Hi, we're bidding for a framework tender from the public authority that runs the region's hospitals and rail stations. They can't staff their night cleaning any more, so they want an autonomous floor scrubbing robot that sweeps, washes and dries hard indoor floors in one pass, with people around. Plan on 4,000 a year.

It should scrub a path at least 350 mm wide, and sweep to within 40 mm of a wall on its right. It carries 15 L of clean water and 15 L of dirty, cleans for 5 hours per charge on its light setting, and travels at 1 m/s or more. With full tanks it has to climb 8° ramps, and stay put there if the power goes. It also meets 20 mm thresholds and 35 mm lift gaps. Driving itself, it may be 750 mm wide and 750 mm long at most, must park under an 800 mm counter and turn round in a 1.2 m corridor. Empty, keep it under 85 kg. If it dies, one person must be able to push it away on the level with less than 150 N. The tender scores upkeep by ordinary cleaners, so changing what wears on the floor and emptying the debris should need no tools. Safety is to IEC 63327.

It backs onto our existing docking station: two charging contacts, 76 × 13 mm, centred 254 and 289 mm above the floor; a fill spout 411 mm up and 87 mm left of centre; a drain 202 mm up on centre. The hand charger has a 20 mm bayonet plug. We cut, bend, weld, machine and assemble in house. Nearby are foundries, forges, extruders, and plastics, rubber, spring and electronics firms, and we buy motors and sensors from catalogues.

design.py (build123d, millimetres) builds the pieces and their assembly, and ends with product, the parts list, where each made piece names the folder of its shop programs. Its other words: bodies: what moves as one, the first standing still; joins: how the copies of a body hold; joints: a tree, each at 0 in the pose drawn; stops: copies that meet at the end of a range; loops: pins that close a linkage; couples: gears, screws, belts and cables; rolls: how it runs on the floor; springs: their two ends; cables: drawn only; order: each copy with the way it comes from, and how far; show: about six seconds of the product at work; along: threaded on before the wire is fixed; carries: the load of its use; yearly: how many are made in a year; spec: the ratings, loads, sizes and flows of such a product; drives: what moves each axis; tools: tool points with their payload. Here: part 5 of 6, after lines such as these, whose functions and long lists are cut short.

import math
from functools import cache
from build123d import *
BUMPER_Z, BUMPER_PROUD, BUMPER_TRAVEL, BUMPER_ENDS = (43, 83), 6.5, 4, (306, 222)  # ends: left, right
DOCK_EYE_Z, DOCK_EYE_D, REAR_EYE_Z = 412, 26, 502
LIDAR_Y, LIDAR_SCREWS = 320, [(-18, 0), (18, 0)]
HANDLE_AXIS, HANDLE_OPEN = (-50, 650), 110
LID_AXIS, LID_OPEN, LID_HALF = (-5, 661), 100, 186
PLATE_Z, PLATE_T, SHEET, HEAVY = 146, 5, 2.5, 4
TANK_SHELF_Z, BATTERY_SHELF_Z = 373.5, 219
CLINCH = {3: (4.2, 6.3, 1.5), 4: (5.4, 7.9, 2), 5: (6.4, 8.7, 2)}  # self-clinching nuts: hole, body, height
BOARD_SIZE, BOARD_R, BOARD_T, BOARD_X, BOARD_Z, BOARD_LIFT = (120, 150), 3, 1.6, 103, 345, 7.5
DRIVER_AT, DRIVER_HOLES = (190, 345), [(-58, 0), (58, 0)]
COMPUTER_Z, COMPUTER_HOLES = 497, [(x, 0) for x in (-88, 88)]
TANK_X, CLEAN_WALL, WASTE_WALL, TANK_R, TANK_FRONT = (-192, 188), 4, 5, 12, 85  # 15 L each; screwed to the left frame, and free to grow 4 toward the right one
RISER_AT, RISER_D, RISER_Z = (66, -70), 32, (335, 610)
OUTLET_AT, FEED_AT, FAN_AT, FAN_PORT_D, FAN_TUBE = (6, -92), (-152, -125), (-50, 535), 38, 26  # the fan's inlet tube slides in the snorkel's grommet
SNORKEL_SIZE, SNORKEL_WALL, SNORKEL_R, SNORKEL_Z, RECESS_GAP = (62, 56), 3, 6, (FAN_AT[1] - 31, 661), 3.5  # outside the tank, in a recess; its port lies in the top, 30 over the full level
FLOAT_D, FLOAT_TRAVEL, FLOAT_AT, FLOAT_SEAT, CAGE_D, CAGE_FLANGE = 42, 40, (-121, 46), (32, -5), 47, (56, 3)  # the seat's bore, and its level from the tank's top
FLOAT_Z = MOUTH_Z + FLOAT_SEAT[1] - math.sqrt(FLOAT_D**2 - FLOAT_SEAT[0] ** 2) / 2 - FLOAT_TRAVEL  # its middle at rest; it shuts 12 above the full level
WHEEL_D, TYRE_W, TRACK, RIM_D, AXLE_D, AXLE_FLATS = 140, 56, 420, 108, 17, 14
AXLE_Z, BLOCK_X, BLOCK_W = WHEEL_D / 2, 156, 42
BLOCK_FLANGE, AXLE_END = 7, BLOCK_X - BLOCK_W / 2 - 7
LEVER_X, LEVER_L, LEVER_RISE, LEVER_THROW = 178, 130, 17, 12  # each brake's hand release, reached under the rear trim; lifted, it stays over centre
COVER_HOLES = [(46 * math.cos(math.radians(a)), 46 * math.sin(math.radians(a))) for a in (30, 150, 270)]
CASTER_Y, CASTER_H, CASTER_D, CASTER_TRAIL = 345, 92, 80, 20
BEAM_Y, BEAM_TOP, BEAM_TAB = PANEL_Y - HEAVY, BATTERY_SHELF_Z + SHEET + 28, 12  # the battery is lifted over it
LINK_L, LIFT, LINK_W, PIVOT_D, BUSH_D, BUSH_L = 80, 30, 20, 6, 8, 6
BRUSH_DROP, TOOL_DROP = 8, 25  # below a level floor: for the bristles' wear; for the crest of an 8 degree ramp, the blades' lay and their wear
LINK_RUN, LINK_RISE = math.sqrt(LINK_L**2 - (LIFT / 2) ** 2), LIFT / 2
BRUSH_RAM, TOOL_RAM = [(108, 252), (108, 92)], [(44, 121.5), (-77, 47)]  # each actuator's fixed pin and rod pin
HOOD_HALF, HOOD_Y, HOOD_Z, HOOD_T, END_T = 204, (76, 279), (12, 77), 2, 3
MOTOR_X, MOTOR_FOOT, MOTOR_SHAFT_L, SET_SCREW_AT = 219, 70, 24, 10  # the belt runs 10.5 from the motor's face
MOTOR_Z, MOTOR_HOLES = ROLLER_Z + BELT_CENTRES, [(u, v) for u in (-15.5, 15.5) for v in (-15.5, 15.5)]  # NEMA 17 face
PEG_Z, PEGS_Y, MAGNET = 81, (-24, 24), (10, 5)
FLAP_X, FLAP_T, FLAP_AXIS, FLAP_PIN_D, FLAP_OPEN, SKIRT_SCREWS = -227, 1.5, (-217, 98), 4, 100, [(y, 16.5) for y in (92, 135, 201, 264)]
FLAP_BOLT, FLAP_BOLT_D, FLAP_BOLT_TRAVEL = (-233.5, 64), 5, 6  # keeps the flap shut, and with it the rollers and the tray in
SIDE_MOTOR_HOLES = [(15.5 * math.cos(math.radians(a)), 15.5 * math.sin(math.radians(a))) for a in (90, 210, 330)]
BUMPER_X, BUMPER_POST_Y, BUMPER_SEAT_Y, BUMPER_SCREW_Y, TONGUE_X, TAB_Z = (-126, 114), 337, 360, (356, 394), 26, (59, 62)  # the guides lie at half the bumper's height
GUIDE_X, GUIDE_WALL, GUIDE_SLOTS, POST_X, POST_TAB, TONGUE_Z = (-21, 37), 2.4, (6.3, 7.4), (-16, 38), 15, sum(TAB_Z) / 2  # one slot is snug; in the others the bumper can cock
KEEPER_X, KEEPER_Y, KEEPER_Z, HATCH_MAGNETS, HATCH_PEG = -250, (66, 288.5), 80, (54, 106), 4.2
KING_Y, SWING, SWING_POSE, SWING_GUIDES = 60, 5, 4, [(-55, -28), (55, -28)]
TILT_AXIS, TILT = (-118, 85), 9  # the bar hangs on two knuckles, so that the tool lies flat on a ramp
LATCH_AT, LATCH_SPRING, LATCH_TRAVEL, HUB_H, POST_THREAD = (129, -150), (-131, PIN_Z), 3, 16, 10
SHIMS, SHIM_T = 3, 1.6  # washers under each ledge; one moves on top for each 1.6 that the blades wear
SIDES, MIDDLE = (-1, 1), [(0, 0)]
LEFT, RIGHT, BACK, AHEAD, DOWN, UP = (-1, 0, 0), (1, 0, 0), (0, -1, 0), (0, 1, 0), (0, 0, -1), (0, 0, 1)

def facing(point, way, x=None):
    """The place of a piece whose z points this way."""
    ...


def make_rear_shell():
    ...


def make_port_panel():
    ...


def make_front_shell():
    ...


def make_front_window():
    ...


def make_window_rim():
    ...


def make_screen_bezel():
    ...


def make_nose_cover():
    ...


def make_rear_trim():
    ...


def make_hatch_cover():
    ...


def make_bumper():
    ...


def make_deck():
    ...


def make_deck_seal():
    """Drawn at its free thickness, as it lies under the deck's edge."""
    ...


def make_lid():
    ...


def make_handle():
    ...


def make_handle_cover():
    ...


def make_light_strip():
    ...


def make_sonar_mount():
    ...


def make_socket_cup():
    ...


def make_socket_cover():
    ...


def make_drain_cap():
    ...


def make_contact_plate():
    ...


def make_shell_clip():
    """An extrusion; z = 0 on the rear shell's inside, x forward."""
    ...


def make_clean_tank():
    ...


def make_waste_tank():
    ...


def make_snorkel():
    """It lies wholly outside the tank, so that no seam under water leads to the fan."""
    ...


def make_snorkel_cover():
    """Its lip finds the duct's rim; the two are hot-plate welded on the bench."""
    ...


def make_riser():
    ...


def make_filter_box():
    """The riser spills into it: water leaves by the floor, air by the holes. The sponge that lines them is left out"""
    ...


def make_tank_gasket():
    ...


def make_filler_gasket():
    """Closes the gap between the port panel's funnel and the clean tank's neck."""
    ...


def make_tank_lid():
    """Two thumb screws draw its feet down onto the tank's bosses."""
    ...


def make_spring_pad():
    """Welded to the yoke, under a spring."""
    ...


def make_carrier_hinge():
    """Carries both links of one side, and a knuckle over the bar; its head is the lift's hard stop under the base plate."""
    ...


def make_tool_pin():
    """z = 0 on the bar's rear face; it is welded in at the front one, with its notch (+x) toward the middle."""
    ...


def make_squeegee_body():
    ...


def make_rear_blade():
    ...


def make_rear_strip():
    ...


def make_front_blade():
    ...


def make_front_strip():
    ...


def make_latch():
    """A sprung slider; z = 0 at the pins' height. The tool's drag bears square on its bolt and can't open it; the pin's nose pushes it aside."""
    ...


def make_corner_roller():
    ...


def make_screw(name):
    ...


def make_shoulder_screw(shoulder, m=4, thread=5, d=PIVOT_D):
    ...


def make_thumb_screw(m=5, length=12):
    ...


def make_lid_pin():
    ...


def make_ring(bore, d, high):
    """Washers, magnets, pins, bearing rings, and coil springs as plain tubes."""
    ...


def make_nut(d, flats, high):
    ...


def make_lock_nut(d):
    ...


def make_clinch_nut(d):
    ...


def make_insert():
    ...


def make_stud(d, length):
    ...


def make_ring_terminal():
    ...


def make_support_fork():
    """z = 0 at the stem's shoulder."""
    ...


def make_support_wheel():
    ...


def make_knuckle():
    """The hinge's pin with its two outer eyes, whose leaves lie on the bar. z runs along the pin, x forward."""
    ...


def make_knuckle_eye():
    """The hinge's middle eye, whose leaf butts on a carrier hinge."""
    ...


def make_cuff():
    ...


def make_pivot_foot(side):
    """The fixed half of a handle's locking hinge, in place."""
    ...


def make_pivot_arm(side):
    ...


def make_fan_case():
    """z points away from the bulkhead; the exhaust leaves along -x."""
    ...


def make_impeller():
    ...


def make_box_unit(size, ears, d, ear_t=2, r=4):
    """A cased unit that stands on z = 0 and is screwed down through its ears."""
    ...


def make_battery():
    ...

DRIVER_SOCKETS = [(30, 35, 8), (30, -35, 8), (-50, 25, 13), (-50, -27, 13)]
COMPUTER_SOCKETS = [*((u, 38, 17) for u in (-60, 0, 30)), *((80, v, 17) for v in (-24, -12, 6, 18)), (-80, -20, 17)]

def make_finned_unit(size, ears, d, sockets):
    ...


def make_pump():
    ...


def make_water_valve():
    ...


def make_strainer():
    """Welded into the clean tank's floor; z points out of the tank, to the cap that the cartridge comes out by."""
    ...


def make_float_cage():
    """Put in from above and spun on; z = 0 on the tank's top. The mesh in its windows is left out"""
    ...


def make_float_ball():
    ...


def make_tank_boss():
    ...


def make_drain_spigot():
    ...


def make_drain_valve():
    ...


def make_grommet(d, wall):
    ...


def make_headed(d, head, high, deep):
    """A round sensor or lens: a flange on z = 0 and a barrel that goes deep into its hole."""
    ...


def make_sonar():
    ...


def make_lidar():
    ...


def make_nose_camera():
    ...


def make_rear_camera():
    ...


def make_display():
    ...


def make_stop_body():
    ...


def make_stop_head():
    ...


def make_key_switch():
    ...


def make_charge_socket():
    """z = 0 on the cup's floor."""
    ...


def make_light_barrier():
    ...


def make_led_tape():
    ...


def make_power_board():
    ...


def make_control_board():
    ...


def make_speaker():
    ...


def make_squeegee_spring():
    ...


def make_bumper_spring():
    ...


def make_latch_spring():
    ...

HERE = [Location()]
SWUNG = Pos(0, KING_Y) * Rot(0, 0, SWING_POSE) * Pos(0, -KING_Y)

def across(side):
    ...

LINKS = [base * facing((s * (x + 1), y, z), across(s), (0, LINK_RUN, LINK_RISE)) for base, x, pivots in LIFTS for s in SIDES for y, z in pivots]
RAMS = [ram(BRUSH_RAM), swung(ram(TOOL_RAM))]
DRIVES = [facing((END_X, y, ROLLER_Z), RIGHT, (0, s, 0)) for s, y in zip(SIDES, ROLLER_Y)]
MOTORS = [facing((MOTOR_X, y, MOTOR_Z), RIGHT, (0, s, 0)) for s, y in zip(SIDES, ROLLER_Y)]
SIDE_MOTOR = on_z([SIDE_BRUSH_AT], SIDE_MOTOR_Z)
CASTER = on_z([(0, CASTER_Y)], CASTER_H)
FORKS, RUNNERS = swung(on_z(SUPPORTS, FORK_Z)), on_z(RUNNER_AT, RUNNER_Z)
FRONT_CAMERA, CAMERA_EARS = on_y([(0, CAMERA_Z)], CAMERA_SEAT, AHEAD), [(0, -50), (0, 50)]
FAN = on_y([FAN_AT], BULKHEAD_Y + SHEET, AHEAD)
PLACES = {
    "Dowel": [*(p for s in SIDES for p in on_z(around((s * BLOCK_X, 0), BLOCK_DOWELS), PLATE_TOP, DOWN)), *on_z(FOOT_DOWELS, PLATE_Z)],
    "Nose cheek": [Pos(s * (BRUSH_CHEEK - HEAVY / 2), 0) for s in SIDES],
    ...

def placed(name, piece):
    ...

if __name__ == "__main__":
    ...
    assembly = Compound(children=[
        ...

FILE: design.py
        *placed("Spring pad", make_spring_pad()),  # Spring pad
        *placed("Carrier hinge", make_carrier_hinge()),  # Carrier hinge
        *placed("Knuckle", make_knuckle()),  # Knuckle
        *placed("Knuckle eye", make_knuckle_eye()),  # Knuckle eye
        *placed("Tool pin", make_tool_pin()),  # Tool pin
        *placed("Squeegee spring", make_squeegee_spring()),  # Squeegee spring
        *placed("Squeegee body", make_squeegee_body()),  # Squeegee body
        *placed("Rear blade", make_rear_blade()),  # Rear blade
        *placed("Rear strip", make_rear_strip()),  # Rear strip
        *placed("Rear stud", make_thumb_screw(3, 8)),  # Rear stud
        *placed("Front blade", make_front_blade()),  # Front blade
        *placed("Front strip", make_front_strip()),  # Front strip
        *placed("Front stud", make_thumb_screw(3, 8)),  # Front stud
        *placed("Blade insert", make_insert()),  # Blade insert
        *placed("Latch", make_latch()),  # Latch
        *placed("Latch spring", make_latch_spring()),  # Latch spring
        *placed("Corner roller", make_corner_roller()),  # Corner roller
        *placed("Post screw", make_shoulder_screw(HUB_H, 5, POST_THREAD)),  # Post screw
        *placed("Support fork", make_support_fork()),  # Support fork
        *placed("Support wheel", make_support_wheel()),  # Support wheel
        *placed("Support shim", make_ring(6.4, 12, SHIM_T)),  # Support shim
        *placed("Support nut", make_lock_nut(6)),  # Support nut
        *placed("Cuff", make_cuff()),  # Cuff
        *placed("Clean tank", make_clean_tank()),  # Clean tank
        *placed("Filler gasket", make_filler_gasket()),  # Filler gasket
        *placed("Tank boss", make_tank_boss()),  # Tank boss
        *placed("Tank screw", make_screw("ISO7380 M5x10")),  # Tank screw
        *placed("Tank pin", make_shoulder_screw(10.2, 5)),  # Tank pin
        *placed("Strainer", make_strainer()),  # Strainer
        *placed("Pump", make_pump()),  # Pump
        *placed("Water valve", make_water_valve()),  # Water valve
        *placed("Pump screw", make_screw("ISO7045 M4x8")),  # Pump screw
        *placed("Waste tank", make_waste_tank()),  # Waste tank
        *placed("Snorkel", make_snorkel()),  # Snorkel
        *placed("Snorkel cover", make_snorkel_cover()),  # Snorkel cover
        *placed("Float cage", make_float_cage()),  # Float cage
        *placed("Float ball", make_float_ball()),  # Float ball
        *placed("Drain spigot", make_drain_spigot()),  # Drain spigot
        *placed("Drain valve", make_drain_valve()),  # Drain valve
        *placed("Grommet", make_grommet(RISER_D, WASTE_WALL)),  # Grommet
        *placed("Riser", make_riser()),  # Riser
        *placed("Filter box", make_filter_box()),  # Filter box
        *placed("Tank gasket", make_tank_gasket()),  # Tank gasket
        *placed("Tank lid", make_tank_lid()),  # Tank lid
        *placed("Thumb screw", make_thumb_screw()),  # Thumb screw
        *placed("Float grommet", make_grommet(RISER_D, SNORKEL_WALL)),  # Float grommet
        *placed("Fan grommet", make_grommet(FAN_PORT_D, SNORKEL_WALL)),  # Fan grommet
        *placed("Fan case", make_fan_case()),  # Fan case
        *placed("Impeller", make_impeller()),  # Impeller
        *placed("Fan stud", make_stud(4, 15)),  # Fan stud
        *placed("Fan nut", make_lock_nut(4)),  # Fan nut
        *placed("Level sensor", make_headed(18, 24, 18, SHEET)),  # Level sensor
        *placed("Battery", make_battery()),  # Battery
        *placed("Battery stud", make_stud(5, 15)),  # Battery stud
        *placed("Battery nut", make_lock_nut(5)),  # Battery nut
        *placed("Power board", make_power_board()),  # Power board
        *placed("Control board", make_control_board()),  # Control board
        *placed("Standoff", make_ring(3, CLINCH[3][0], BOARD_LIFT + SHEET)),  # Standoff
        *placed("Board screw", make_screw("ISO7045 M3x6")),  # Board screw
        *placed("Motor driver", make_finned_unit((100, 70, 24), DRIVER_HOLES, 4.5, DRIVER_SOCKETS)),  # Motor driver
        *placed("Driver screw", make_screw("ISO7380 M4x8")),  # Driver screw
        *placed("Computer", make_finned_unit((160, 76, 40), COMPUTER_HOLES, 3.4, COMPUTER_SOCKETS)),  # Computer
        *placed("Speaker", make_speaker()),  # Speaker
        *placed("Front camera", make_box_unit((24, 88, 22), CAMERA_EARS, 3.4)),  # Front camera
        *placed("Unit screw", make_screw("ISO7045 M3x6")),  # Unit screw
        *placed("Unit nut", make_clinch_nut(3)),  # Unit nut
        *placed("Lidar", make_lidar()),  # Lidar
        *placed("Lidar screw", make_screw("ISO7045 M3x8")),  # Lidar screw
        *placed("Nose camera", make_nose_camera()),  # Nose camera
        *placed("Nose camera screw", make_screw("TAPPING 2.9x9.5")),  # Nose camera screw
        *placed("Sky camera", make_headed(24, 32, 16, 1.8)),  # Sky camera
        *placed("Rear camera", make_rear_camera()),  # Rear camera
        *placed("Dock sensor", make_headed(DOCK_EYE_D, 32, 12, 4)),  # Dock sensor
        *placed("Sonar", make_sonar()),  # Sonar
        *placed("Green sonar mount", make_sonar_mount()),  # Green sonar mount
        *placed("Grey sonar mount", make_sonar_mount()),  # Grey sonar mount
        *placed("Display", make_display()),  # Display
        *placed("Stop body", make_stop_body()),  # Stop body
        *placed("Stop head", make_stop_head()),  # Stop head
        *placed("Key switch", make_key_switch()),  # Key switch
        *placed("Panel nut", make_nut(16, 19, 3)),  # Panel nut
        *placed("Socket cup", make_socket_cup()),  # Socket cup
        *placed("Socket cover", make_socket_cover()),  # Socket cover
        *placed("Socket magnet", make_ring(0, 6, 3)),  # Socket magnet
        *placed("Charge socket", make_charge_socket()),  # Charge socket
        *placed("Socket screw", make_screw("ISO7045 M3x8")),  # Socket screw
        *placed("Cup screw", make_screw("ISO7045 M3x20")),  # Cup screw
        *placed("Contact plate", make_contact_plate()),  # Contact plate
        *placed("Contact stud", make_stud(4, 16)),  # Contact stud
        *placed("Contact nut", make_nut(4, 7, 3.2)),  # Contact nut
        *placed("Ring terminal", make_ring_terminal()),  # Ring terminal
        *placed("Terminal nut", make_lock_nut(4)),  # Terminal nut
        *placed("Light barrier", make_light_barrier()),  # Light barrier
        *placed("Barrier screw", make_screw("ISO7045 M3x6")),  # Barrier screw
        *placed("LED tape", make_led_tape()),  # LED tape
        *placed("Nose cover", make_nose_cover()),  # Nose cover
        *placed("Rear trim", make_rear_trim()),  # Rear trim
        *placed("Base screw", make_screw("TAPPING 4.2x16")),  # Base screw
        *placed("Bumper", make_bumper()),  # Bumper
        *placed("Bumper screw", make_shoulder_screw(BUSH_L + 0.2)),  # Bumper screw
        *placed("Bumper spring", make_bumper_spring()),  # Bumper spring
        *placed("Hatch cover", make_hatch_cover()),  # Hatch cover
        *placed("Hatch magnet", make_ring(0, *MAGNET)),  # Hatch magnet
        *placed("Front shell", make_front_shell()),  # Front shell
        *placed("Front window", make_front_window()),  # Front window
        *placed("Window rim", make_window_rim()),  # Window rim
        *placed("Shell screw", make_screw("ISO7380 M4x8")),  # Shell screw
        *placed("Screen bezel", make_screen_bezel()),  # Screen bezel
        *placed("Screen screw", make_screw("TAPPING 4.2x13")),  # Screen screw
        *placed("Rear shell", make_rear_shell()),  # Rear shell
        *placed("Shell clip", make_shell_clip()),  # Shell clip
        *placed("Port panel", make_port_panel()),  # Port panel
        *placed("Upper port screw", make_screw("ISO7045 M4x12")),  # Upper port screw
        *placed("Lower port screw", make_screw("ISO7045 M4x35")),  # Lower port screw
        *placed("Pad screw", make_screw("ISO7045 M4x25")),  # Pad screw
        *placed("Drain cap", make_drain_cap()),  # Drain cap
        *placed("Drain cap screw", make_screw("TAPPING 2.9x9.5")),  # Drain cap screw
        *placed("Deck", make_deck()),  # Deck
        *placed("Deck seal", make_deck_seal()),  # Deck seal
        *placed("Deck screw", make_screw("ISO7380 M4x8")),  # Deck screw
        *placed("Light strip", make_light_strip()),  # Light strip
        *placed("Strip screw", make_screw("TAPPING 2.9x9.5")),  # Strip screw
        *placed("Lid", make_lid()),  # Lid
        *placed("Lid pin", make_lid_pin()),  # Lid pin
        *placed("Handle", make_handle()),  # Handle
        *placed("Handle cover", make_handle_cover()),  # Handle cover
        *placed("Handle cover screw", make_screw("TAPPING 2.9x9.5")),  # Handle cover screw
        *placed("Left pivot foot", make_pivot_foot(-1)),  # Left pivot foot
        *placed("Left pivot arm", make_pivot_arm(-1)),  # Left pivot arm
        *placed("Right pivot foot", make_pivot_foot(1)),  # Right pivot foot
        *placed("Right pivot arm", make_pivot_arm(1)),  # Right pivot arm
        *placed("Handle screw", make_screw("TAPPING 4.2x22")),  # Handle screw
        *placed("Pivot screw", make_screw("ISO7380 M5x12")),  # Pivot screw
    ])


# The product

STEEL, STAINLESS, SPRING, SHELL, SEAL = "mild steel S235", "stainless steel 304", "stainless spring steel 301", "PC-ABS", "foam"  # the foam is closed-cell EPDM
GREEN, GREY, DARK, BLACK, RED, POWDER = "#a9c40f plastic", "#c9ccd4 plastic", "#33363f plastic", "black plastic", "#b8382a rubber", "black paint"
HUB_MOTOR = "brushless hub motor 140 mm, 24 V 150 W, 7 N m, with encoder, spring-applied brake (8 N m, released by 24 V 9 W or by its latching hand lever, with switch), two sealed 6003 bearings and a polyurethane tyre"
CASTER_UNIT = "stainless twin-wheel swivel caster 80 mm, ball race, 75 kg"
ACTUATOR = "electric linear actuator 24 V 20 W, 500 N, 10 mm/s, stroke 40, self-locking screw, pull-only spline, limit switches and potentiometer"
BRUSH_MOTOR = "brushless motor 42 mm, 24 V 105 W, 0.25 N m at 4000 rpm, Hall sensors"
SIDE_MOTOR_UNIT = "gear motor 37 mm, 24 V 15 W, 30:1, 150 rpm, 0.5 N m"
SUPPORT_UNIT = "fixed castor 30 mm, M6 stem"
BARREL_HINGE = "weld-on barrel hinge 12 x 44, three eyes, 6 mm pin, stainless"
SPRING_BOLT = "spring bolt latch 5 mm, stroke 6, stainless"
BLOWER = "brushless bypass vacuum motor 130 mm, 24 V 300 W, 17 kPa, 38 mm inlet tube"
FLOAT_UNIT = "spin-weld float shut-off with a 32 mm spigot: 42 mm ball in a mesh cage"
STOP_BUTTON = "emergency stop button 16 mm, 32 mm head, twist release, 2 NC"
PIVOT = "locking torque hinge, 12 mm shaft, 2 N m of friction, latches when open and holds 60 N m, release button, {} hand"
PITCH = {3: 0.5, 4: 0.7, 5: 0.8, 6: 1}


def thread(male, d, a, b, pitch=None):
    return {"male": male, "d": d, "pitch": pitch or PITCH[d], "from": a, "to": b}


def tapped(d, spots, z0, z1):
    return [thread(False, d, (*at, z0), (*at, z1)) for at in spots]


def made(material, finish, threads=()):
    return {"material": material, "finish": finish, **({"threads": threads} if threads else {})}


def unit(name, grams, finish, material, threads=()):
    return {"bought": name, "grams": grams, **made(material, finish, threads)}


def shoulder_screw(shoulder, m=4, length=5, d=PIVOT_D, steel="stainless steel"):
    grams = round(d * d * (0.09 + 0.006 * shoulder), 1)
    return unit(f"shoulder screw {d} x {shoulder}, M{m} x {length} with locking patch, {steel}", grams, "steel", steel, [thread(True, m, (0, 0, 0), (0, 0, -length))])


CLEVIS_THREAD = [thread(False, 5, (2.2, 0, 0), (8, 0, 0))]
BLADE_SCREW = unit("knurled thumb screw M3 x 8, with collar, head 12 x 7.5", 3.6, "stainless steel", "stainless steel 303", [thread(True, 3, (0, 0, 0), (0, 0, -8))])  # cleaners change blades and skirt by hand
# Machine screws without a lock nut go in with threadlocker, save the knurled ones.
# Where water reaches them, screws, nuts, studs, dowels and the sealed 608 bearings are stainless, which their names can't say
PIECES = {
    "Base plate": made(STEEL, POWDER),
    "Dowel": {"bought": "ISO2338 6x12"},
    "Nose cheek": made(STEEL, POWDER),
    "Nose rib": made("structural steel S355", POWDER),
    "Caster seat": made(STEEL, POWDER),
    "Bumper post": made("structural steel S355", POWDER),
    "Hatch keeper": made(STEEL, POWDER),
    "Side brush bracket": made(STEEL, POWDER),
    "Left frame": made(STEEL, POWDER),
    "Right frame": made(STEEL, POWDER),
    "Bulkhead": made(STEEL, POWDER),
    "Tank shelf": made(STEEL, POWDER),
    "Battery shelf": made(STEEL, "light grey paint"),
    "Shelf beam": made("structural steel S355", POWDER),
    "Socket plate": made(STEEL, POWDER),
    "Ram lug": made(STAINLESS, "stainless steel"),
    "Board panel": made(STEEL, POWDER),
    "Lower shell bracket": made(STEEL, POWDER),
    "Upper shell bracket": made(STEEL, POWDER),
    "Foot shell bracket": made(STEEL, POWDER),
    "Camera bracket": made(STEEL, POWDER),
    "Back frame": made(STEEL, POWDER),
    "Cable grommet": unit("split cable grommet for a 16 mm hole in 5 mm plate", 1.5, "black rubber", "rubber EPDM"),
    "Sheet grommet": unit("split cable grommet for a 16 mm hole in 2.5 mm sheet", 1, "black rubber", "rubber EPDM"),
    "Panel strip": unit("rubber edge strip for 2.5 mm sheet, 290 long", 4, "black rubber", "rubber EPDM"),
    "Way strip": unit("rubber edge strip for 2.5 mm sheet, 245 long", 3, "black rubber", "rubber EPDM"),
    "Window strip": unit("rubber edge strip for 2.5 mm sheet, 455 long", 6, "black rubber", "rubber EPDM"),
    "Cable clip": unit("stand-off cable clip, 5 to 7 mm, barbed peg", 1, BLACK, "PA6"),
    "Line plug": unit("sealed in-line plug and socket, keyed, 20 A, barbed peg", 9, BLACK, "PA6"),
    "Frame nut": {"bought": "CLINCH M4"},
    "Pivot nut": {"bought": "CLINCH M5"},
    "Port nut": {"bought": "CLINCH M4"},
    "Shell nut": {"bought": "CLINCH M4"},
    "Foot screw": {"bought": "ISO7380 M5x8"},
    "Panel screw": {"bought": "ISO7380 M4x8"},
    "Back ear screw": {"bought": "ISO7380 M4x8"},
    "Back foot screw": {"bought": "ISO7380 M5x8"},
    "Axle block": made("aluminium 6061-T6", "black anodised aluminium"),
    "Block screw": {"bought": "ISO4762 M5x12"},
    "Axle cap": made(STAINLESS, "stainless steel"),
    "Cap screw": {"bought": "ISO4762 M6x16"},
    "Hub stator": unit(HUB_MOTOR, 820, "steel", "steel"),
    "Hub brake": unit(HUB_MOTOR, 480, "steel", "steel"),
    "Brake lever": unit(HUB_MOTOR, 65, "blackened steel", "steel"),
    "Hub inner ring": unit(HUB_MOTOR, 12, "steel", "steel"),
    "Hub outer ring": unit(HUB_MOTOR, 28, "steel", "steel"),
    "Hub rotor": unit(HUB_MOTOR, 1150, "aluminium", "aluminium", tapped(3, COVER_HOLES, TYRE_W / 2 + 1, TYRE_W / 2 - 6)),
    "Tyre": unit(HUB_MOTOR, 400, "#4a2c1a rubber", "polyurethane"),
    "Wheel cover": made(SHELL, GREY),
    "Wheel cover screw": {"bought": "ISO7045 M3x8"},
    "Caster plate": unit(CASTER_UNIT, 140, "stainless steel", "stainless steel"),
    "Caster fork": unit(CASTER_UNIT, 140, "stainless steel", "stainless steel"),
    "Caster wheel": unit(CASTER_UNIT, 100, "black rubber", "polyurethane"),
    "Caster screw": {"bought": "ISO7380 M5x10"},
    "Caster nut": {"bought": "CLINCH M5"},
    "Link": made(STAINLESS, "stainless steel"),
    "Bush": unit("flanged plain bush 6 x 8 x 6, flange 12, plastic", 0.3, DARK, "filled pa6 with solid lubricant"),
    "Link screw": shoulder_screw(6),
    "Ram case": unit(ACTUATOR, 520, "aluminium", "aluminium", CLEVIS_THREAD),
    "Ram rod": unit(ACTUATOR, 110, "stainless steel", "stainless steel", CLEVIS_THREAD),
    "Ram pin": shoulder_screw(10, 5, steel="hardened stainless steel"),
    "Lift lug": made(STAINLESS, "stainless steel"),
    "Spring seat": unit("spring seat 32 mm, barbed peg", 8, BLACK, "acetal"),
    "Chamber spring": made(SPRING, "stainless steel"),
    "Hood": made(STAINLESS, "stainless steel"),
    "Drive plate": made(STAINLESS, "stainless steel"),
    "Motor bracket": made(STAINLESS, "stainless steel"),
    "Belt guard": made(STAINLESS, "stainless steel"),
    "Guard screw": {"bought": "ISO7045 M3x5"},
    "End frame": made("stainless steel 430", "stainless steel"),
    "Brush cheek": made(STAINLESS, "stainless steel"),
    "Runner bracket": made(STAINLESS, "stainless steel"),
    "Bearing housing": made("aluminium 6061-T6", "aluminium"),
    "Housing screw": {"bought": "ISO4762 M3x8"},
    "Inner ring": {"bought": "BEARING 608"},
    "Outer ring": {"bought": "BEARING 608"},
    "Drive shaft": made("stainless steel 303", "stainless steel"),
    "Idle dog": made("stainless steel 303", "stainless steel"),
    "Dog pin": {"bought": "ISO2338 3x20"},

    "Roller pulley": unit("timing pulley 3GT, 48 teeth, 9 mm belt, bore 8", 47, "aluminium", "aluminium 6061", [thread(False, 3, (4, 0, SET_SCREW_AT), (10, 0, SET_SCREW_AT))]),
    "Motor pulley": unit("timing pulley 3GT, 12 teeth, 9 mm belt, bore 5, flanged", 5, "aluminium", "aluminium 6061", [thread(False, 3, (2.5, 0, SET_SCREW_AT), (7, 0, SET_SCREW_AT))]),
    "Roller set screw": {"bought": "ISO4026 M3x6"},
    "Motor set screw": {"bought": "ISO4026 M3x4"},
    "Belt": {**unit("timing belt 3GT, 3 mm pitch, 9 wide, endless, 243 long, 81 teeth", 5, "black rubber", "rubber"), "flexible": True},
    "Brush motor": unit(BRUSH_MOTOR, 820, "black paint", "steel", tapped(3, MOTOR_HOLES, 0, -6)),
    "Brush motor shaft": unit(BRUSH_MOTOR, 11, "steel", "steel"),
    "Motor screw": {"bought": "ISO4762 M3x8"},
    "Roller": unit("cylindrical scrubbing brush 72 x 400, nylon bristles on a PP core", 620, BLACK, "PP"),
    "End plate": made("PBT-GF30", BLACK),
    "Plate magnet": {"bought": "MAGNET 10x5"},
    "Debris tray": made("PP", BLACK),
    "Flap": made(STAINLESS, "stainless steel"),
    "Bolt case": unit(SPRING_BOLT, 26, "stainless steel", "stainless steel"),
    "Flap bolt": unit(SPRING_BOLT, 7, "stainless steel", "stainless steel"),
    "Bolt screw": {"bought": "ISO7045 M3x5"},
    "Bolt nut": {"bought": "CLINCH M3"},
    "Flap pin": shoulder_screw(2, 3, 3, FLAP_PIN_D),
    "Skirt": made("rubber NR", RED),
    "Skirt screw": BLADE_SCREW,
    "Skirt nut": {"bought": "CLINCH M3"},
    "Water rail": made("PP", BLACK),
    "Rail gasket": made(SEAL, "black rubber"),
    "Rail stud": {"bought": "STUD M3x12"},
    "Rail nut": {"bought": "ISO10511 M3"},
    "Side motor": unit(SIDE_MOTOR_UNIT, 240, "steel", "steel", tapped(3, SIDE_MOTOR_HOLES, 0, 6)),
    "Side motor shaft": unit(SIDE_MOTOR_UNIT, 7, "steel", "steel"),
    "Side motor screw": {"bought": "ISO7045 M3x8"},
    "Side brush": unit("side brush 172, ten nylon tufts on a push-on hub with a sprung 6 mm D bore", 30, BLACK, "PA6"),
    "Swing frame": made(STAINLESS, "stainless steel"),
    "Swing screw": shoulder_screw(6, 4, 4),
    "Swing washer": unit("PTFE washer 6.2 x 14 x 1", 0.3, "white plastic", "PTFE"),
    "Carrier bar": made(STAINLESS, "stainless steel"),
    "Tilt pin": {"bought": "ISO2338 8x24"},
    "Yoke": made(STAINLESS, "stainless steel"),
    "Spring pad": made(STAINLESS, "stainless steel"),
    "Carrier hinge": made(STAINLESS, "stainless steel"),
    "Knuckle": unit(BARREL_HINGE, 32, "stainless steel", STAINLESS),
    "Knuckle eye": unit(BARREL_HINGE, 15, "stainless steel", STAINLESS),
    "Tool pin": made(STAINLESS, "stainless steel"),
    "Squeegee spring": made(SPRING, "stainless steel"),
    "Squeegee body": made("PA6-GF30", "#26282d plastic"),
    "Rear blade": made("rubber NR", RED),
    "Rear strip": made(STAINLESS, "#26282d paint"),
    "Rear stud": BLADE_SCREW,
    "Front blade": made("rubber NR", RED),
    "Front strip": made(STAINLESS, "#26282d paint"),
    "Front stud": BLADE_SCREW,
    "Blade insert": {"bought": "INSERT M3x3"},
    "Latch": made("acetal (POM)", GREEN),
    "Latch spring": made(SPRING, "stainless steel"),
    "Corner roller": made("acetal (POM)", DARK),
    "Post screw": shoulder_screw(HUB_H, 5, POST_THREAD),
    "Support fork": unit(SUPPORT_UNIT, 28, "stainless steel", "stainless steel", [thread(True, 6, (0, 0, 2), (0, 0, 17))]),
    "Support wheel": unit(SUPPORT_UNIT, 10, "black rubber", "polyurethane"),
    "Support shim": {"bought": "ISO7089 M6"},
    "Support nut": {"bought": "ISO7040 M6"},
    "Cuff": unit("push-on cuff for a 32 mm suction hose", 25, "black rubber", "rubber"),
    "Clean tank": made("HDPE", BLACK),
    "Filler gasket": made(SEAL, "black rubber"),
    "Tank boss": unit("spin-weld tank boss, blind M5 insert", 3, BLACK, "HDPE", tapped(5, MIDDLE, 2.5, -7)),
    "Tank screw": {"bought": "ISO7380 M5x10"},
    "Tank pin": shoulder_screw(10, 5),
    "Strainer": unit("weld-in tank outlet with a 50 mesh cartridge strainer under a screw cap, 6 mm hose tail", 16, "white plastic", "HDPE"),
    "Pump": unit("diaphragm dosing pump 24 V 8 W, 0.05 to 0.3 L/min", 330, BLACK, "PP"),
    "Water valve": unit("solenoid valve 24 V 4 W, normally shut, 6 mm hose tails", 110, BLACK, "PP"),
    "Pump screw": {"bought": "ISO7045 M4x8"},
    "Waste tank": made("HDPE", "white plastic"),
    "Snorkel": made("PP", "white plastic"),
    "Snorkel cover": made("PP", "white plastic"),
    "Float cage": unit(FLOAT_UNIT, 24, "white plastic", "HDPE"),
    "Float ball": unit(FLOAT_UNIT, 20, "white plastic", "PP"),
    "Drain spigot": unit("spin-weld spigot G1/2", 9, "white plastic", "HDPE", [thread(True, 21, (0, 0, 4), (0, 0, 18), 1.814)]),
    "Drain valve": unit("motorised ball valve G1/2, 24 V 5 W, 16 mm hose tail", 290, "blue plastic", "PVC", [thread(False, 21, (0, 0, 6), (0, 0, 18), 1.814)]),
    "Grommet": unit("tank grommet for a 32 mm pipe", 9, "black rubber", "rubber EPDM"),
    "Riser": made("PVC", "grey plastic"),
    "Filter box": made("PP", GREEN),
    "Tank gasket": made(SEAL, "black rubber"),
    "Tank lid": made("ABS", DARK),
    "Thumb screw": unit("knurled thumb screw M5 x 12, with collar, head 20 x 11.5", 15.7, "stainless steel", "stainless steel 303", [thread(True, 5, (0, 0, 0), (0, 0, -12))]),
    "Float grommet": unit("tank grommet for a 32 mm pipe in a 3 mm wall", 7, "black rubber", "rubber EPDM"),
    "Fan grommet": unit("tank grommet for a 38 mm pipe in a 3 mm wall", 9, "black rubber", "rubber EPDM"),
    "Fan case": unit(BLOWER, 1450, BLACK, "PBT-GF30"),
    "Impeller": unit(BLOWER, 260, "aluminium", "aluminium"),
    "Fan stud": {"bought": "STUD M4x15"},
    "Fan nut": {"bought": "ISO10511 M4"},
    "Level sensor": unit("capacitive level sensor 18 mm, 5 V, reads through the tank wall", 15, BLACK, "ABS"),
    "Battery": unit("LiFePO4 battery 25.6 V 50 Ah, 8 cells, with 60 A fuse, protection board, thermistor and CAN gauge", 13000, "black paint", "steel"),
    "Battery stud": {"bought": "STUD M5x15"},
    "Battery nut": {"bought": "ISO7040 M5"},
    "Power board": made("FR4", "green"),
    "Control board": made("FR4", "green"),
    "Standoff": {"bought": "STANDOFF M3x10"},
    "Board screw": {"bought": "ISO7045 M3x6"},
    "Motor driver": unit("dual brushless motor driver 24 to 48 V, 2 x 15 A, 30 A peak, CAN, enable input, terminals for two brakes and their release switches", 380, "black anodised aluminium", "aluminium"),
    "Driver screw": {"bought": "ISO7380 M4x8"},
    "Computer": unit("navigation computer 24 V 20 W, with CAN, USB, a 12 V display port, 4G, Wi-Fi and Bluetooth", 680, "aluminium", "aluminium"),
    "Speaker": unit("speaker 4 ohm 3 W", 35, BLACK, "ABS"),
    "Front camera": unit("depth camera, USB 5 V 2.5 W", 85, "black anodised aluminium", "aluminium"),
    "Unit screw": {"bought": "ISO7045 M3x6"},
    "Unit nut": {"bought": "CLINCH M3"},
    "Lidar": unit("2D lidar 52 mm, 5 V 2 W, 25 m", 130, BLACK, "PC", tapped(3, LIDAR_SCREWS, 0, -7)),
    "Lidar screw": {"bought": "ISO7045 M3x8"},
    "Nose camera": unit("depth camera with its window, USB 5 V 2.5 W", 90, BLACK, "PC"),
    "Nose camera screw": {"bought": "TAPPING 2.9x9.5"},
    "Sky camera": unit("upward camera, USB 5 V 1 W", 22, BLACK, "PC"),
    "Rear camera": unit("rear camera with its window and a USB socket, 5 V 1 W", 26, BLACK, "PC"),
    "Dock sensor": unit("infrared docking sensor 5 V", 14, BLACK, "PC"),
    "Sonar": unit("ultrasonic sensor pair 40 kHz, 5 V", 24, BLACK, "ABS"),
    "Green sonar mount": {**made(SHELL, GREEN), "folder": "sonar_mount"},
    "Grey sonar mount": {**made(SHELL, GREY), "folder": "sonar_mount"},
    "Display": unit("10.1 inch touch LCD with cover glass, 12 V 5 W", 480, BLACK, "glass"),
    "Stop body": unit(STOP_BUTTON, 14, "#d8b020 plastic", "PA6", [thread(True, 16, (0, 0, -0.5), (0, 0, -10), 1)]),
    "Stop head": unit(STOP_BUTTON, 7, "#c0281e plastic", "PA6"),
    "Key switch": unit("key switch 16 mm, 30 V 2 A", 30, "chrome", "zinc", [thread(True, 16, (0, 0, -0.5), (0, 0, -12), 1)]),
    "Panel nut": unit("panel nut M16 x 1", 2, "zinc steel", "steel", [thread(False, 16, (0, 0, 0), (0, 0, 3), 1)]),
    "Socket cup": made(SHELL, GREY),
    "Socket cover": made(SHELL, GREY),
    "Socket magnet": {"bought": "MAGNET 6x3"},
    "Charge socket": unit("circular bayonet socket 20 mm with a square flange, 3 pins, 25 A", 36, "chrome", "zinc"),
    "Socket screw": {"bought": "ISO7045 M3x8"},
    "Cup screw": {"bought": "ISO7045 M3x20"},
    "Contact plate": made("brass C260", "nickel"),
    "Contact stud": unit("flush press-in stud M4 x 16, knurled", 1.6, "nickel", "brass", [thread(True, 4, (0, 0, 2.5), (0, 0, 16))]),
    "Contact nut": {"bought": "ISO4032 M4"},
    "Ring terminal": unit("insulated ring tongue lug for an M4 stud and 2.5 mm2", 0.8, "tin", "copper, tinned"),
    "Terminal nut": {"bought": "ISO10511 M4"},
    "Light barrier": unit("slotted light barrier 5 V", 3, BLACK, "PC"),
    "Barrier screw": {"bought": "ISO7045 M3x6"},
    "LED tape": unit("side-emitting LED tape 5 V 2 W, blue", 5, "blue plastic", "PET"),
    "Nose cover": made(SHELL, GREY),
    "Rear trim": made(SHELL, GREY),
    "Base screw": {"bought": "TAPPING 4.2x16"},
    "Bumper": made(SHELL, "#aeb3bd plastic"),
    "Bumper screw": shoulder_screw(6),
    "Bumper spring": made(SPRING, "stainless steel"),
    "Hatch cover": made(SHELL, GREY),
    "Hatch magnet": {"bought": "MAGNET 10x5"},
    "Front shell": made(SHELL, GREY),
    "Front window": made("acrylic", BLACK),
    "Window rim": made(STAINLESS, "stainless steel"),
    "Shell screw": {"bought": "ISO7380 M4x8"},
    "Screen bezel": made(SHELL, DARK),
    "Screen screw": {"bought": "TAPPING 4.2x13"},
    "Rear shell": made(SHELL, GREEN),
    "Shell clip": made("aluminium 6063-T6", "aluminium"),
    "Port panel": made(SHELL, GREEN),
    "Upper port screw": {"bought": "ISO7045 M4x12"},
    "Lower port screw": {"bought": "ISO7045 M4x35"},
    "Pad screw": {"bought": "ISO7045 M4x25"},
    "Drain cap": made("PP", "#a9adb8 plastic"),
    "Drain cap screw": {"bought": "TAPPING 2.9x9.5"},
    "Deck": made(SHELL, DARK),
    "Deck seal": unit("self-adhesive closed-cell EPDM foam strip 6.5 x 3, 760 long", 2, "black rubber", SEAL),
    "Deck screw": {"bought": "ISO7380 M4x8"},
    "Light strip": made("PC", "#5b9bf5 plastic"),
    "Strip screw": {"bought": "TAPPING 2.9x9.5"},
    "Lid": made(SHELL, DARK),
    "Lid pin": unit("grooved pin 3 x 10, round head, steel, ISO 8746", 0.7, "zinc steel", "steel"),
    "Handle": made("PA6-GF30", DARK),
    "Handle cover": made(SHELL, DARK),
    "Handle cover screw": {"bought": "TAPPING 2.9x9.5"},
    "Left pivot foot": unit(PIVOT.format("left"), 260, "dark grey paint", "zinc"),
    "Left pivot arm": unit(PIVOT.format("left"), 135, "steel", "steel"),
    "Right pivot foot": unit(PIVOT.format("right"), 260, "dark grey paint", "zinc"),
    "Right pivot arm": unit(PIVOT.format("right"), 135, "steel", "steel"),
    "Handle screw": {"bought": "TAPPING 4.2x22"},
    "Pivot screw": {"bought": "ISO7380 M5x12"},
}
for name, entry in PIECES.items():
    if "bought" not in entry:
        entry.setdefault("folder", name.lower().replace(" ", "_"))


def each(*names):
    """All copies of these pieces."""
    return [f"{name}-{k + 1}" for name in names for k in range(len(PLACES.get(name, HERE)))]


def some(name, *numbers):
    return [f"{name}-{k}" for k in numbers]


def nth(k, *names):
    return [f"{name}-{k}" for name in names]


def origin(place):
    return tuple(place.position)


def normal(place, sign=1):
    return tuple(Plane(place).z_dir * sign)


def at_copy(name, k=1):
    return PLACES[name][k - 1]


def hinge(name, on, place, **more):
    """A body that turns about a place's z."""
    return {"name": name, "type": "hinge", "on": on, "moves": name, "at": origin(place), "axis": normal(place), **more}


def along_x(y, z):
    return facing((0, y, z), RIGHT)


def turned_with_swing(way):
    return tuple(Vector(way).rotate(Axis.Z, SWING_POSE))


HANDS, ROLLERS = ("left", "right"), ("rear", "front")
BODIES = {
    "frame": [],
    "caster": each("Caster fork"),
    "chamber": [*each("Hood", "Drive plate", "Motor bracket", "End frame", "Brush cheek", "Bearing housing", "Housing screw", "Outer ring", "Belt", "Brush motor", "Motor screw", "End plate", "Plate magnet", "Debris tray", "Flap pin", "Chamber spring"),
                *each("Belt guard", "Guard screw", "Water rail", "Rail gasket", "Rail stud", "Rail nut", "Runner bracket"), *some("Support fork", 4, 5), *some("Support nut", 4, 5),
                "Lift lug-1", *some("Spring seat", 1, 2), *some("Link screw", 1, 3, 5, 7)],
    "flap": each("Flap", "Bolt case", "Bolt screw", "Bolt nut", "Skirt", "Skirt screw", "Skirt nut"),
    "flap bolt": each("Flap bolt"),
    "side brush": each("Side motor shaft", "Side brush"),
    "swing": ["Swing frame-1", "Bush-17", "Ram lug-2", *each("Squeegee spring"), *some("Spring seat", 7, 8), *some("Link screw", 10, 12, 14, 16)],
    "yoke": [*each("Yoke", "Carrier hinge", "Knuckle eye", "Spring pad"), *some("Spring seat", 5, 6), "Lift lug-2", *some("Link screw", 9, 11, 13, 15)],
    "squeegee": [*each("Carrier bar", "Knuckle", "Tilt pin", "Tool pin", "Squeegee body", "Rear blade", "Rear strip", "Rear stud", "Front blade", "Front strip", "Front stud", "Latch spring", "Post screw"),
                 *each("Blade insert", "Support shim"), *some("Support fork", 1, 2, 3), *some("Support nut", 1, 2, 3), "Cuff-1"],
    "fan": each("Impeller"),
    "float": each("Float ball"),
    "bumper": each("Bumper"),
    "hatch": each("Hatch cover", "Hatch magnet"),
    "lid": each("Lid"),
    "handle": each("Handle", "Handle cover", "Handle cover screw", "Handle screw", "Left pivot arm", "Right pivot arm"),
}
JOINTS = [
    hinge("caster", "frame", CASTER[0]),
    hinge("swing", "frame", Pos(0, KING_Y, PLATE_Z - 3), range=[-SWING - SWING_POSE, SWING - SWING_POSE]),
    hinge("side brush", "frame", SIDE_MOTOR[0]),
    hinge("fan", "frame", FAN[0]),
    {"name": "float", "type": "slide", "on": "frame", "moves": "float", "at": (*FLOAT_AT, FLOAT_Z), "axis": UP, "range": [0, FLOAT_TRAVEL], "holds_by": "load"},
    {"name": "bumper", "type": "slide", "on": "frame", "moves": "bumper", "at": (0, BUMPER_SCREW_Y[1], TONGUE_Z), "axis": BACK, "range": [0, BUMPER_TRAVEL]},
    {"name": "hatch", "type": "slide", "on": "frame", "moves": "hatch", "at": (KEEPER_X, sum(KEEPER_Y) / 2, KEEPER_Z), "axis": LEFT, "range": [0, 120], "loose": True},  # its magnets hold it on the keepers
    hinge("lid", "frame", facing((0, *LID_AXIS), LEFT), range=[0, LID_OPEN], holds_by="hand"),  # open, it leans past centre on its stop
    hinge("handle", "frame", along_x(*HANDLE_AXIS), range=[0, HANDLE_OPEN], holds_by=["Right pivot foot-1", "Right pivot arm-1"]),  # the left hinge holds as much
]
LOOPS, COUPLES = [], []
for k, (lift, base, carried) in enumerate((("brush", "frame", "chamber"), ("squeegee", "swing", "yoke"))):
    for n in range(4):  # the first link carries the tool; the other three close the parallelogram
        link, place = f"{lift} link {n + 1}", LINKS[4 * k + n]
        BODIES[link] = [f"Link-{4 * k + n + 1}", *some("Bush", 8 * k + 2 * n + 1, 8 * k + 2 * n + 2)]
        JOINTS.append(hinge(link, base, place * Pos(LINK_L, 0, 2)))
        if n:
            LOOPS.append({"between": [link, carried], "at": origin(place * Pos(0, 0, 2)), "axis": normal(place)})
        else:
            JOINTS.append(hinge(carried, link, place * Pos(0, 0, 2)))
    (y0, z0), (y1, z1) = (BRUSH_RAM, TOOL_RAM)[k]
    run = lambda up: math.sqrt(LINK_L**2 - (LINK_RISE - up) ** 2)
    stroke = [round(math.hypot(y1 - y0, z1 - z0) - math.hypot(y1 + LINK_RUN - run(up) - y0, z1 + up - z0), 1) for up in (-(BRUSH_DROP, TOOL_DROP)[k], LIFT)]
    case, rod = (p * facing((0, 0, 0), RIGHT) for p in RAMS[k])
    BODIES[f"{lift} ram"], BODIES[f"{lift} rod"] = [f"Ram case-{k + 1}", f"Ram pin-{2 * k + 1}"], [f"Ram rod-{k + 1}", f"Ram pin-{2 * k + 2}"]
    JOINTS += [hinge(f"{lift} ram", base, case), {"name": f"{lift} lift", "type": "slide", "on": f"{lift} ram", "moves": f"{lift} rod", "at": origin(rod), "axis": normal(RAMS[k][0], -1), "range": stroke}]
    LOOPS.append({"between": [f"{lift} rod", carried], "at": origin(rod), "axis": normal(rod)})
JOINTS.append({**hinge("squeegee", "yoke", SWUNG * along_x(*TILT_AXIS), range=[-TILT, TILT], holds_by="load", after={"squeegee lift": 12}), "name": "squeegee tilt"})  # the floor sets it
JOINTS.append(hinge("flap", "chamber", facing((FLAP_AXIS[0], sum(HOOD_Y) / 2, FLAP_AXIS[1]), AHEAD), range=[0, FLAP_OPEN], holds_by="hand", after={"hatch": 120, "flap bolt": FLAP_BOLT_TRAVEL}))
JOINTS.append({"name": "flap bolt", "type": "slide", "on": "flap", "moves": "flap bolt", "at": origin(at_copy("Flap bolt")), "axis": BACK, "range": [0, FLAP_BOLT_TRAVEL]})
for k, (s, hand, which) in enumerate(zip(SIDES, HANDS, ROLLERS), 1):
    BODIES[f"{hand} wheel"] = [*nth(k, "Hub rotor", "Tyre", "Wheel cover"), *some("Hub outer ring", 2 * k - 1, 2 * k), *some("Wheel cover screw", 3 * k - 2, 3 * k - 1, 3 * k)]
    BODIES[f"{hand} caster wheel"], BODIES[f"{hand} corner roller"], BODIES[f"{hand} latch"] = nth(k, "Caster wheel"), nth(k, "Corner roller"), nth(k, "Latch")
    BODIES[f"{which} roller"] = [*nth(k, "Roller", "Drive shaft", "Dog pin", "Roller pulley", "Roller set screw", "Idle dog"), f"Dog pin-{k + 2}", *some("Inner ring", 2 * k - 1, 2 * k, 4 + k)]
    BODIES[f"{hand} brake lever"] = nth(k, "Brake lever")
    JOINTS.append(hinge(f"{hand} brake lever", "frame", facing((s * (AXLE_END + 3), 0, AXLE_Z), LEFT), range=[0, LEVER_THROW], holds_by=nth(k, "Hub stator", "Brake lever")))
    BODIES[f"{which} motor"] = nth(k, "Brush motor shaft", "Motor pulley", "Motor set screw")
    JOINTS += [hinge(f"{hand} wheel", "frame", facing((s * TRACK / 2, 0, AXLE_Z), LEFT)), hinge(f"{hand} caster wheel", "caster", facing((s * 12, CASTER_Y - CASTER_TRAIL, CASTER_D / 2), LEFT)),
               hinge(f"{hand} corner roller", "squeegee", at_copy("Corner roller", k)),
               {"name": f"{hand} latch", "type": "slide", "on": "squeegee", "moves": f"{hand} latch", "at": origin(at_copy("Post screw", 2 * k - 1)), "axis": turned_with_swing(across(-s)), "range": [0, LATCH_TRAVEL]},
               hinge(f"{which} roller", "chamber", DRIVES[k - 1]), hinge(f"{which} motor", "chamber", MOTORS[k - 1])]
    COUPLES.append({"follows": f"{which} motor", "drive": f"{which} roller", "between": nth(k, "Motor pulley", "Roller pulley"), "belt": f"Belt-{k}"})
for k, on in enumerate(["squeegee"] * len(FORKS) + ["chamber"] * len(RUNNERS), 1):
    BODIES[f"support wheel {k}"] = nth(k, "Support wheel")
    JOINTS.append(hinge(f"support wheel {k}", on, at_copy("Support wheel", k)))


def joined(how, to, *copies):
    return [[copy, to, how] for copy in copies]


def paired(how, ones, others):
    return [[a, b, how] for a, b in zip(ones, others)]


def on_frames(how, *names):
    """Each copy is joined to the side frame on its own side."""
    return [[copy, "Right frame-1" if place.position.X > 0 else "Left frame-1", how] for name in names for copy, place in zip(each(name), PLACES[name])]


JOINS = [
    # MIG welds on the painted frames, TIG on the stainless ones
    *joined("weld", "Base plate-1", *each("Nose cheek", "Nose rib", "Bumper post", "Hatch keeper", "Side brush bracket")), *joined("weld", "Caster seat-1", *each("Nose cheek")),
    *(j for side in ("Left frame-1", "Right frame-1") for j in joined("weld", side, *each("Bulkhead", "Tank shelf", "Battery shelf", "Shelf beam"))), *joined("weld", "Battery shelf-1", *each("Shelf beam", "Socket plate")),
    *joined("weld", "Bulkhead-1", "Ram lug-1"), ["Camera bracket-1", "Board panel-1", "weld"], *on_frames("weld", "Lower shell bracket", "Upper shell bracket", "Foot shell bracket"),
    *joined("weld", "Hood-1", *each("Drive plate", "End frame", "Brush cheek", "Runner bracket"), "Lift lug-1"), *paired("weld", each("Runner bracket"), each("Brush cheek")), ["Motor bracket-1", "Drive plate-1", "weld"],
    *joined("weld", "Swing frame-1", "Ram lug-2"), *joined("weld", "Yoke-1", *each("Carrier hinge", "Spring pad"), "Lift lug-2"),
    *paired("weld", each("Knuckle eye"), each("Carrier hinge")), *joined("weld", "Carrier bar-1", *each("Knuckle", "Tool pin")),
    # spin welds on the tanks, all made from outside
    ["Strainer-1", "Clean tank-1", "weld"], *joined("weld", "Waste tank-1", *each("Drain spigot", "Float cage"), *some("Tank boss", 2, 4, 5, 6)), *joined("weld", "Clean tank-1", *some("Tank boss", 1, 3)),
    ["Snorkel cover-1", "Snorkel-1", "weld"],  # hot plate
    # self-clinching nuts, studs and standoffs
    *on_frames("press", "Frame nut", "Pivot nut"), *paired("press", each("Shell nut"), each("Lower shell bracket", "Upper shell bracket", "Foot shell bracket")), *joined("press", "Back frame-1", *each("Port nut", "Line plug")),
    *joined("press", "Caster seat-1", *each("Caster nut")), *joined("press", "Flap-1", *each("Skirt nut", "Bolt nut")), *joined("press", "Hood-1", *each("Rail stud")),
    *joined("press", "Board panel-1", *each("Standoff"), *some("Unit nut", 1, 2, 3, 4)), *joined("press", "Camera bracket-1", *some("Unit nut", 5, 6)),
    *joined("press", "Bulkhead-1", *each("Fan stud")), *joined("press", "Battery shelf-1", *each("Battery stud")),
    # rubber in its holes; the pegs of clips and seats snap in, and their barbs are left out
    *joined("press", "Base plate-1", *each("Cable grommet"), *some("Cable clip", 1, 2, 3), *some("Spring seat", 3, 4)), *joined("press", "Hood-1", *some("Spring seat", 1, 2)),
    *paired("press", some("Spring seat", 5, 6), each("Spring pad")), *joined("press", "Swing frame-1", *some("Spring seat", 7, 8)),
    *joined("press", "Battery shelf-1", "Sheet grommet-1", *some("Cable clip", 4, 5)), *joined("press", "Bulkhead-1", "Sheet grommet-2", "Cable clip-6"),
    *joined("press", "Board panel-1", *each("Panel strip")), *on_frames("press", "Way strip", "Window strip"),
    *joined("press", "Grommet-1", "Riser-1", "Waste tank-1"), *joined("press", "Float grommet-1", "Float cage-1", "Snorkel-1"), *joined("press", "Fan grommet-1", "Snorkel-1"),
    *paired("press", each("Cuff"), each("Squeegee body", "Riser")),
    ["Side brush-1", "Side motor shaft-1", "press"],  # by the spring in its hub; it pulls off by hand
    # press fits
    *paired("press", each("Bush"), [*(c for c in each("Link") for _ in range(2)), "Swing frame-1"]),
    *paired("press", each("Outer ring"), some("Bearing housing", 1, 1, 2, 2)),
    *paired("press", each("Inner ring"), [*some("Drive shaft", 1, 1, 2, 2), *each("Idle dog")]),
    *paired("press", each("Dog pin"), each("Drive shaft", "Idle dog")), *paired("press", each("Contact stud"), some("Contact plate", 1, 1, 2, 2)),
    *joined("press", "Squeegee body-1", *each("Blade insert")), *joined("press", "Deck-1", *each("Lid pin")), *joined("press", "Base plate-1", *each("Dowel")), *joined("press", "Carrier bar-1", *each("Tilt pin")),
    # adhesive (foam tape under what is pried off for service) and magnets
    *paired("glue", some("Outer ring", 5, 6), each("End plate")), *paired("glue", each("Plate magnet"), each("End plate")), *joined("magnet", "End frame-1", *each("Plate magnet")),
    *joined("glue", "Hatch cover-1", *each("Hatch magnet")),
    *paired("glue", each("Socket magnet"), some("Socket cover", 1, 1) + some("Socket cup", 1, 1)), *paired("magnet", some("Socket magnet", 1, 2), some("Socket magnet", 3, 4)),
    *paired("glue", each("Sonar"), each("Green sonar mount", "Grey sonar mount")), *joined("glue", "Rear shell-1", *each("Green sonar mount", "Shell clip")),
    *joined("glue", "Front shell-1", *each("Grey sonar mount", "Socket cup", "Front window", "Window rim")), *joined("glue", "Port panel-1", *each("Rear camera", "Dock sensor")),
    ["Display-1", "Screen bezel-1", "glue"], ["Sky camera-1", "Deck-1", "glue"], ["LED tape-1", "Light strip-1", "glue"], *joined("glue", "Bulkhead-1", *each("Level sensor")),
    ["Deck seal-1", "Deck-1", "glue"], ["Tank gasket-1", "Tank lid-1", "glue"], ["Filler gasket-1", "Port panel-1", "glue"], ["Rail gasket-1", "Hood-1", "glue"],
    ["Filter box-1", "Waste tank-1", "rests"], ["Debris tray-1", "Hood-1", "rests"],
]


def put(copies, way=None, travel=40):
    return {"put": each(copies) if isinstance(copies, str) else copies, **({"from": tuple(way), "travel": travel} if way else {})}


def one_by_one(name, sign=1, travel=40, numbers=None):
    """Copies that each come in along their own z; those that share a way share a step."""
    ways = {}
    for k in numbers or range(1, len(PLACES[name]) + 1):
        ways.setdefault(tuple(round(v, 5) + 0 for v in normal(at_copy(name, k), sign)), []).append(f"{name}-{k}")
    return [put(copies, way, travel) for way, copies in ways.items()]


def group(name, steps, way, travel):
    return [{"group": name, "steps": steps}, put([f"@{name}"], way, travel)]


def link_screw(k):
    """Those at a tool's end come from beyond its runner or its bar."""
    return put(nth(k, "Link screw"), normal(at_copy("Link screw", k)), 45 if k % 2 else 20)


def link_steps(numbers, ends=(-1, 0)):
    return [step for k in numbers for step in (*group(f"link {k}", [put([f"Link-{k}"]), *one_by_one("Bush", numbers=(2 * k - 1, 2 * k))], normal(LINKS[k - 1]), 10), *(link_screw(2 * k + n) for n in ends))]


def sonar_steps(mount, k, n):
    way = normal(at_copy(mount, k))
    return [put([f"{mount}-{k}"], way), *one_by_one("Sonar", -1, numbers=[n])]


def frame_steps(k):
    """A side frame with its clinch nuts and shell brackets."""
    side, name = SIDES[k - 1], f"{HANDS[k - 1].title()} frame"
    nuts = [step for nut in ("Frame nut", "Pivot nut") for step in one_by_one(nut, travel=10, numbers=[n for n, p in enumerate(PLACES[nut], 1) if p.position.X * side > 0])]
    brackets = [step for n, bracket in ((k, "Lower shell bracket"), (k + 2, "Upper shell bracket"), (k + 4, "Foot shell bracket"))
                for step in group(f"bracket {n}", [put(nth(k, bracket)), *one_by_one("Shell nut", travel=10, numbers=[n])], across(side), 20)]
    return group(name, [put(name), *nuts, *brackets], across(side), 40)


BOTH = (1, 2)
ORDER = [
    put("Base plate"), *group("nose bracket", [put("Caster seat"), put("Caster nut", UP, 10), put(["Nose cheek-1"], LEFT), put(["Nose cheek-2"], RIGHT)], DOWN, 40),
    put("Nose rib", UP), put(each("Bumper post", "Side brush bracket"), DOWN), put("Hatch keeper", LEFT), *one_by_one("Dowel", travel=15),
    put(each("Cable grommet") + some("Cable clip", 1, 2, 3), DOWN),
    put("Light barrier", BACK, 20), *one_by_one("Barrier screw", travel=15),
    put(each("Caster plate", "Caster fork", "Caster wheel"), DOWN), *one_by_one("Caster screw"),
    put(some("Spring seat", 3, 4), DOWN), put("Chamber spring", DOWN),
    *group("chamber", [
        put("Hood"), put("Rail stud", DOWN, 15), put("Drive plate", RIGHT), put("Motor bracket", RIGHT), put("End frame", LEFT), put("Brush cheek", AHEAD), put("Runner bracket", AHEAD), put(["Lift lug-1"], UP),
        *(put(nth(k, "Support fork", "Support wheel"), DOWN) for k in (4, 5)), put(some("Support nut", 4, 5), UP, 15),
        put("Rail gasket", UP), put("Water rail", UP), put("Rail nut", UP, 15), put(some("Spring seat", 1, 2), UP),
        *(step for k in BOTH for step in (
            *group(f"bearings {k}", [put([f"Bearing housing-{k}"]), put(nth(2 * k, "Inner ring", "Outer ring"), LEFT), put(nth(2 * k - 1, "Inner ring", "Outer ring"), LEFT)], RIGHT, 40),
            *group(f"dog {k}", [put([f"Drive shaft-{k}"]), *one_by_one("Dog pin", numbers=[k])], LEFT, 60),
            put(nth(k, "Brush motor", "Brush motor shaft"), LEFT, 40))),
        *one_by_one("Housing screw"), *one_by_one("Motor screw"),
        put(each("Roller pulley", "Motor pulley"), RIGHT), *one_by_one("Roller set screw", travel=10), *one_by_one("Motor set screw", travel=10),
        {"put": each("Belt"), "in_place": "wound"},  # the endless belts go on with their pulleys, and the motors slide up to tension them
        put("Belt guard", RIGHT, 50), *one_by_one("Guard screw"),
        put("Debris tray", LEFT, 420),
        *(step for k in BOTH for step in group(f"roller {k}", [  # the bearing is pressed onto its dog by the inner ring, and only then bonded into the plate
            put([f"End plate-{k}"]), put([f"Plate magnet-{k}"], RIGHT),
            *group(f"idle dog {k}", [put([f"Idle dog-{k}"]), *one_by_one("Dog pin", numbers=[k + 2]), put(nth(4 + k, "Inner ring", "Outer ring"), LEFT, 20)], RIGHT, 20), put([f"Roller-{k}"], RIGHT)], LEFT, 430)),
        *group("flap", [put("Flap"), put(each("Skirt nut", "Bolt nut"), RIGHT, 10), put("Skirt", LEFT), *one_by_one("Skirt screw")], LEFT, 40), *one_by_one("Flap pin", travel=15),
        put(each("Bolt case", "Flap bolt"), BACK, 20), *one_by_one("Bolt screw"),
    ], DOWN, 150),
    *link_steps(range(1, 5)),
    put(each("Side motor", "Side motor shaft"), UP, 25), *one_by_one("Side motor screw"),
    put(nth(1, "Ram case", "Ram rod"), UP, 100), *one_by_one("Ram pin", travel=20, numbers=[2]),
    *group("carrier", [
        put("Swing frame"), put(["Ram lug-2"], DOWN), put(["Bush-17"], DOWN),
        put(nth(2, "Ram case", "Ram rod"), DOWN), *one_by_one("Ram pin", travel=20, numbers=[3]), *link_steps(range(5, 9), ends=[0]),
        put(some("Spring seat", 7, 8), DOWN, 15), put(some("Swing washer", 1, 2), UP, 10),
    ], DOWN, 120),
    put(["Swing screw-1"], DOWN, 15), *(step for k in (2, 3) for step in group(f"guide {k}", [put(nth(k, "Swing screw")), put(nth(k + 1, "Swing washer"), UP, 15)], DOWN, 15)),
    put("Axle block", DOWN), *one_by_one("Block screw", travel=20),
    put(each("Pump", "Water valve"), UP), *one_by_one("Pump screw"),
    *group("nose", [put("Nose cover"), put("Nose camera", DOWN), *one_by_one("Nose camera screw")], UP, 250), put("Rear trim", UP, 80), *one_by_one("Base screw"),
    *(step for k in BOTH for step in group(f"wheel {k}", [
        put([*nth(k, "Hub stator", "Hub brake", "Brake lever", "Hub rotor", "Tyre"), *(c for ring in ("Hub inner ring", "Hub outer ring") for c in some(ring, 2 * k - 1, 2 * k))]),
        *one_by_one("Wheel cover", numbers=[k]), *one_by_one("Wheel cover screw", numbers=range(3 * k - 2, 3 * k + 1))], DOWN, 150)),
    put("Axle cap", DOWN), *one_by_one("Cap screw"),
    *group("bumper", [put("Bumper"), put("Bumper spring", BACK)], AHEAD, 220), *one_by_one("Bumper screw"),
    put("Side brush", DOWN),
    *group("clean tank", [put("Clean tank"), put("Strainer", DOWN), *one_by_one("Tank boss", numbers=(1, 3))], UP, 60),
    *group("frame", [put("Bulkhead"), put("Fan stud", BACK, 20), put("Tank shelf", BACK), *frame_steps(1), put("Shelf beam", RIGHT, 10), *frame_steps(2),
                     put("Battery shelf", AHEAD, 200), *one_by_one("Socket plate", travel=20), put(["Ram lug-1"], AHEAD), put("Battery stud", DOWN, 20),
                     *one_by_one("Way strip", travel=10), *one_by_one("Window strip", travel=10), *one_by_one("Sheet grommet", -1, 10), *one_by_one("Cable clip", travel=10, numbers=(4, 5, 6)),
                     put("Level sensor", AHEAD), put("Lidar", DOWN), *one_by_one("Lidar screw")], UP, 320),
    *one_by_one("Foot screw"), *one_by_one("Ram pin", travel=20, numbers=[1]),
    *group("waste tank", [put("Waste tank"), put("Drain spigot", DOWN), put("Drain valve", DOWN), put("Grommet", DOWN), put("Riser", UP, 330), put(["Cuff-2"], DOWN),
                          put(each("Float cage", "Float ball"), UP, 90), *one_by_one("Tank boss", numbers=(2, 4, 5, 6)),
                          *group("snorkel", [put("Snorkel"), put("Snorkel cover", BACK, 10), put("Float grommet", DOWN, 20), put("Fan grommet", AHEAD, 20)], UP, 130)], UP, 360),
    *one_by_one("Tank screw"), *one_by_one("Tank pin"),
    *group("back frame", [put("Back frame"), put("Port nut", AHEAD, 10), put("Line plug", BACK, 10)], UP, 500), *one_by_one("Back ear screw"), *one_by_one("Back foot screw"),
    put("Filter box", UP, 160), *group("tank lid", [put("Tank lid"), put("Tank gasket", DOWN)], UP, 40), put("Thumb screw", UP),
    {"put": each("Battery"), "path": [(0, 0, BEAM_TOP - BATTERY_SHELF_Z), (0, 200, 0)]}, put("Battery nut", UP),
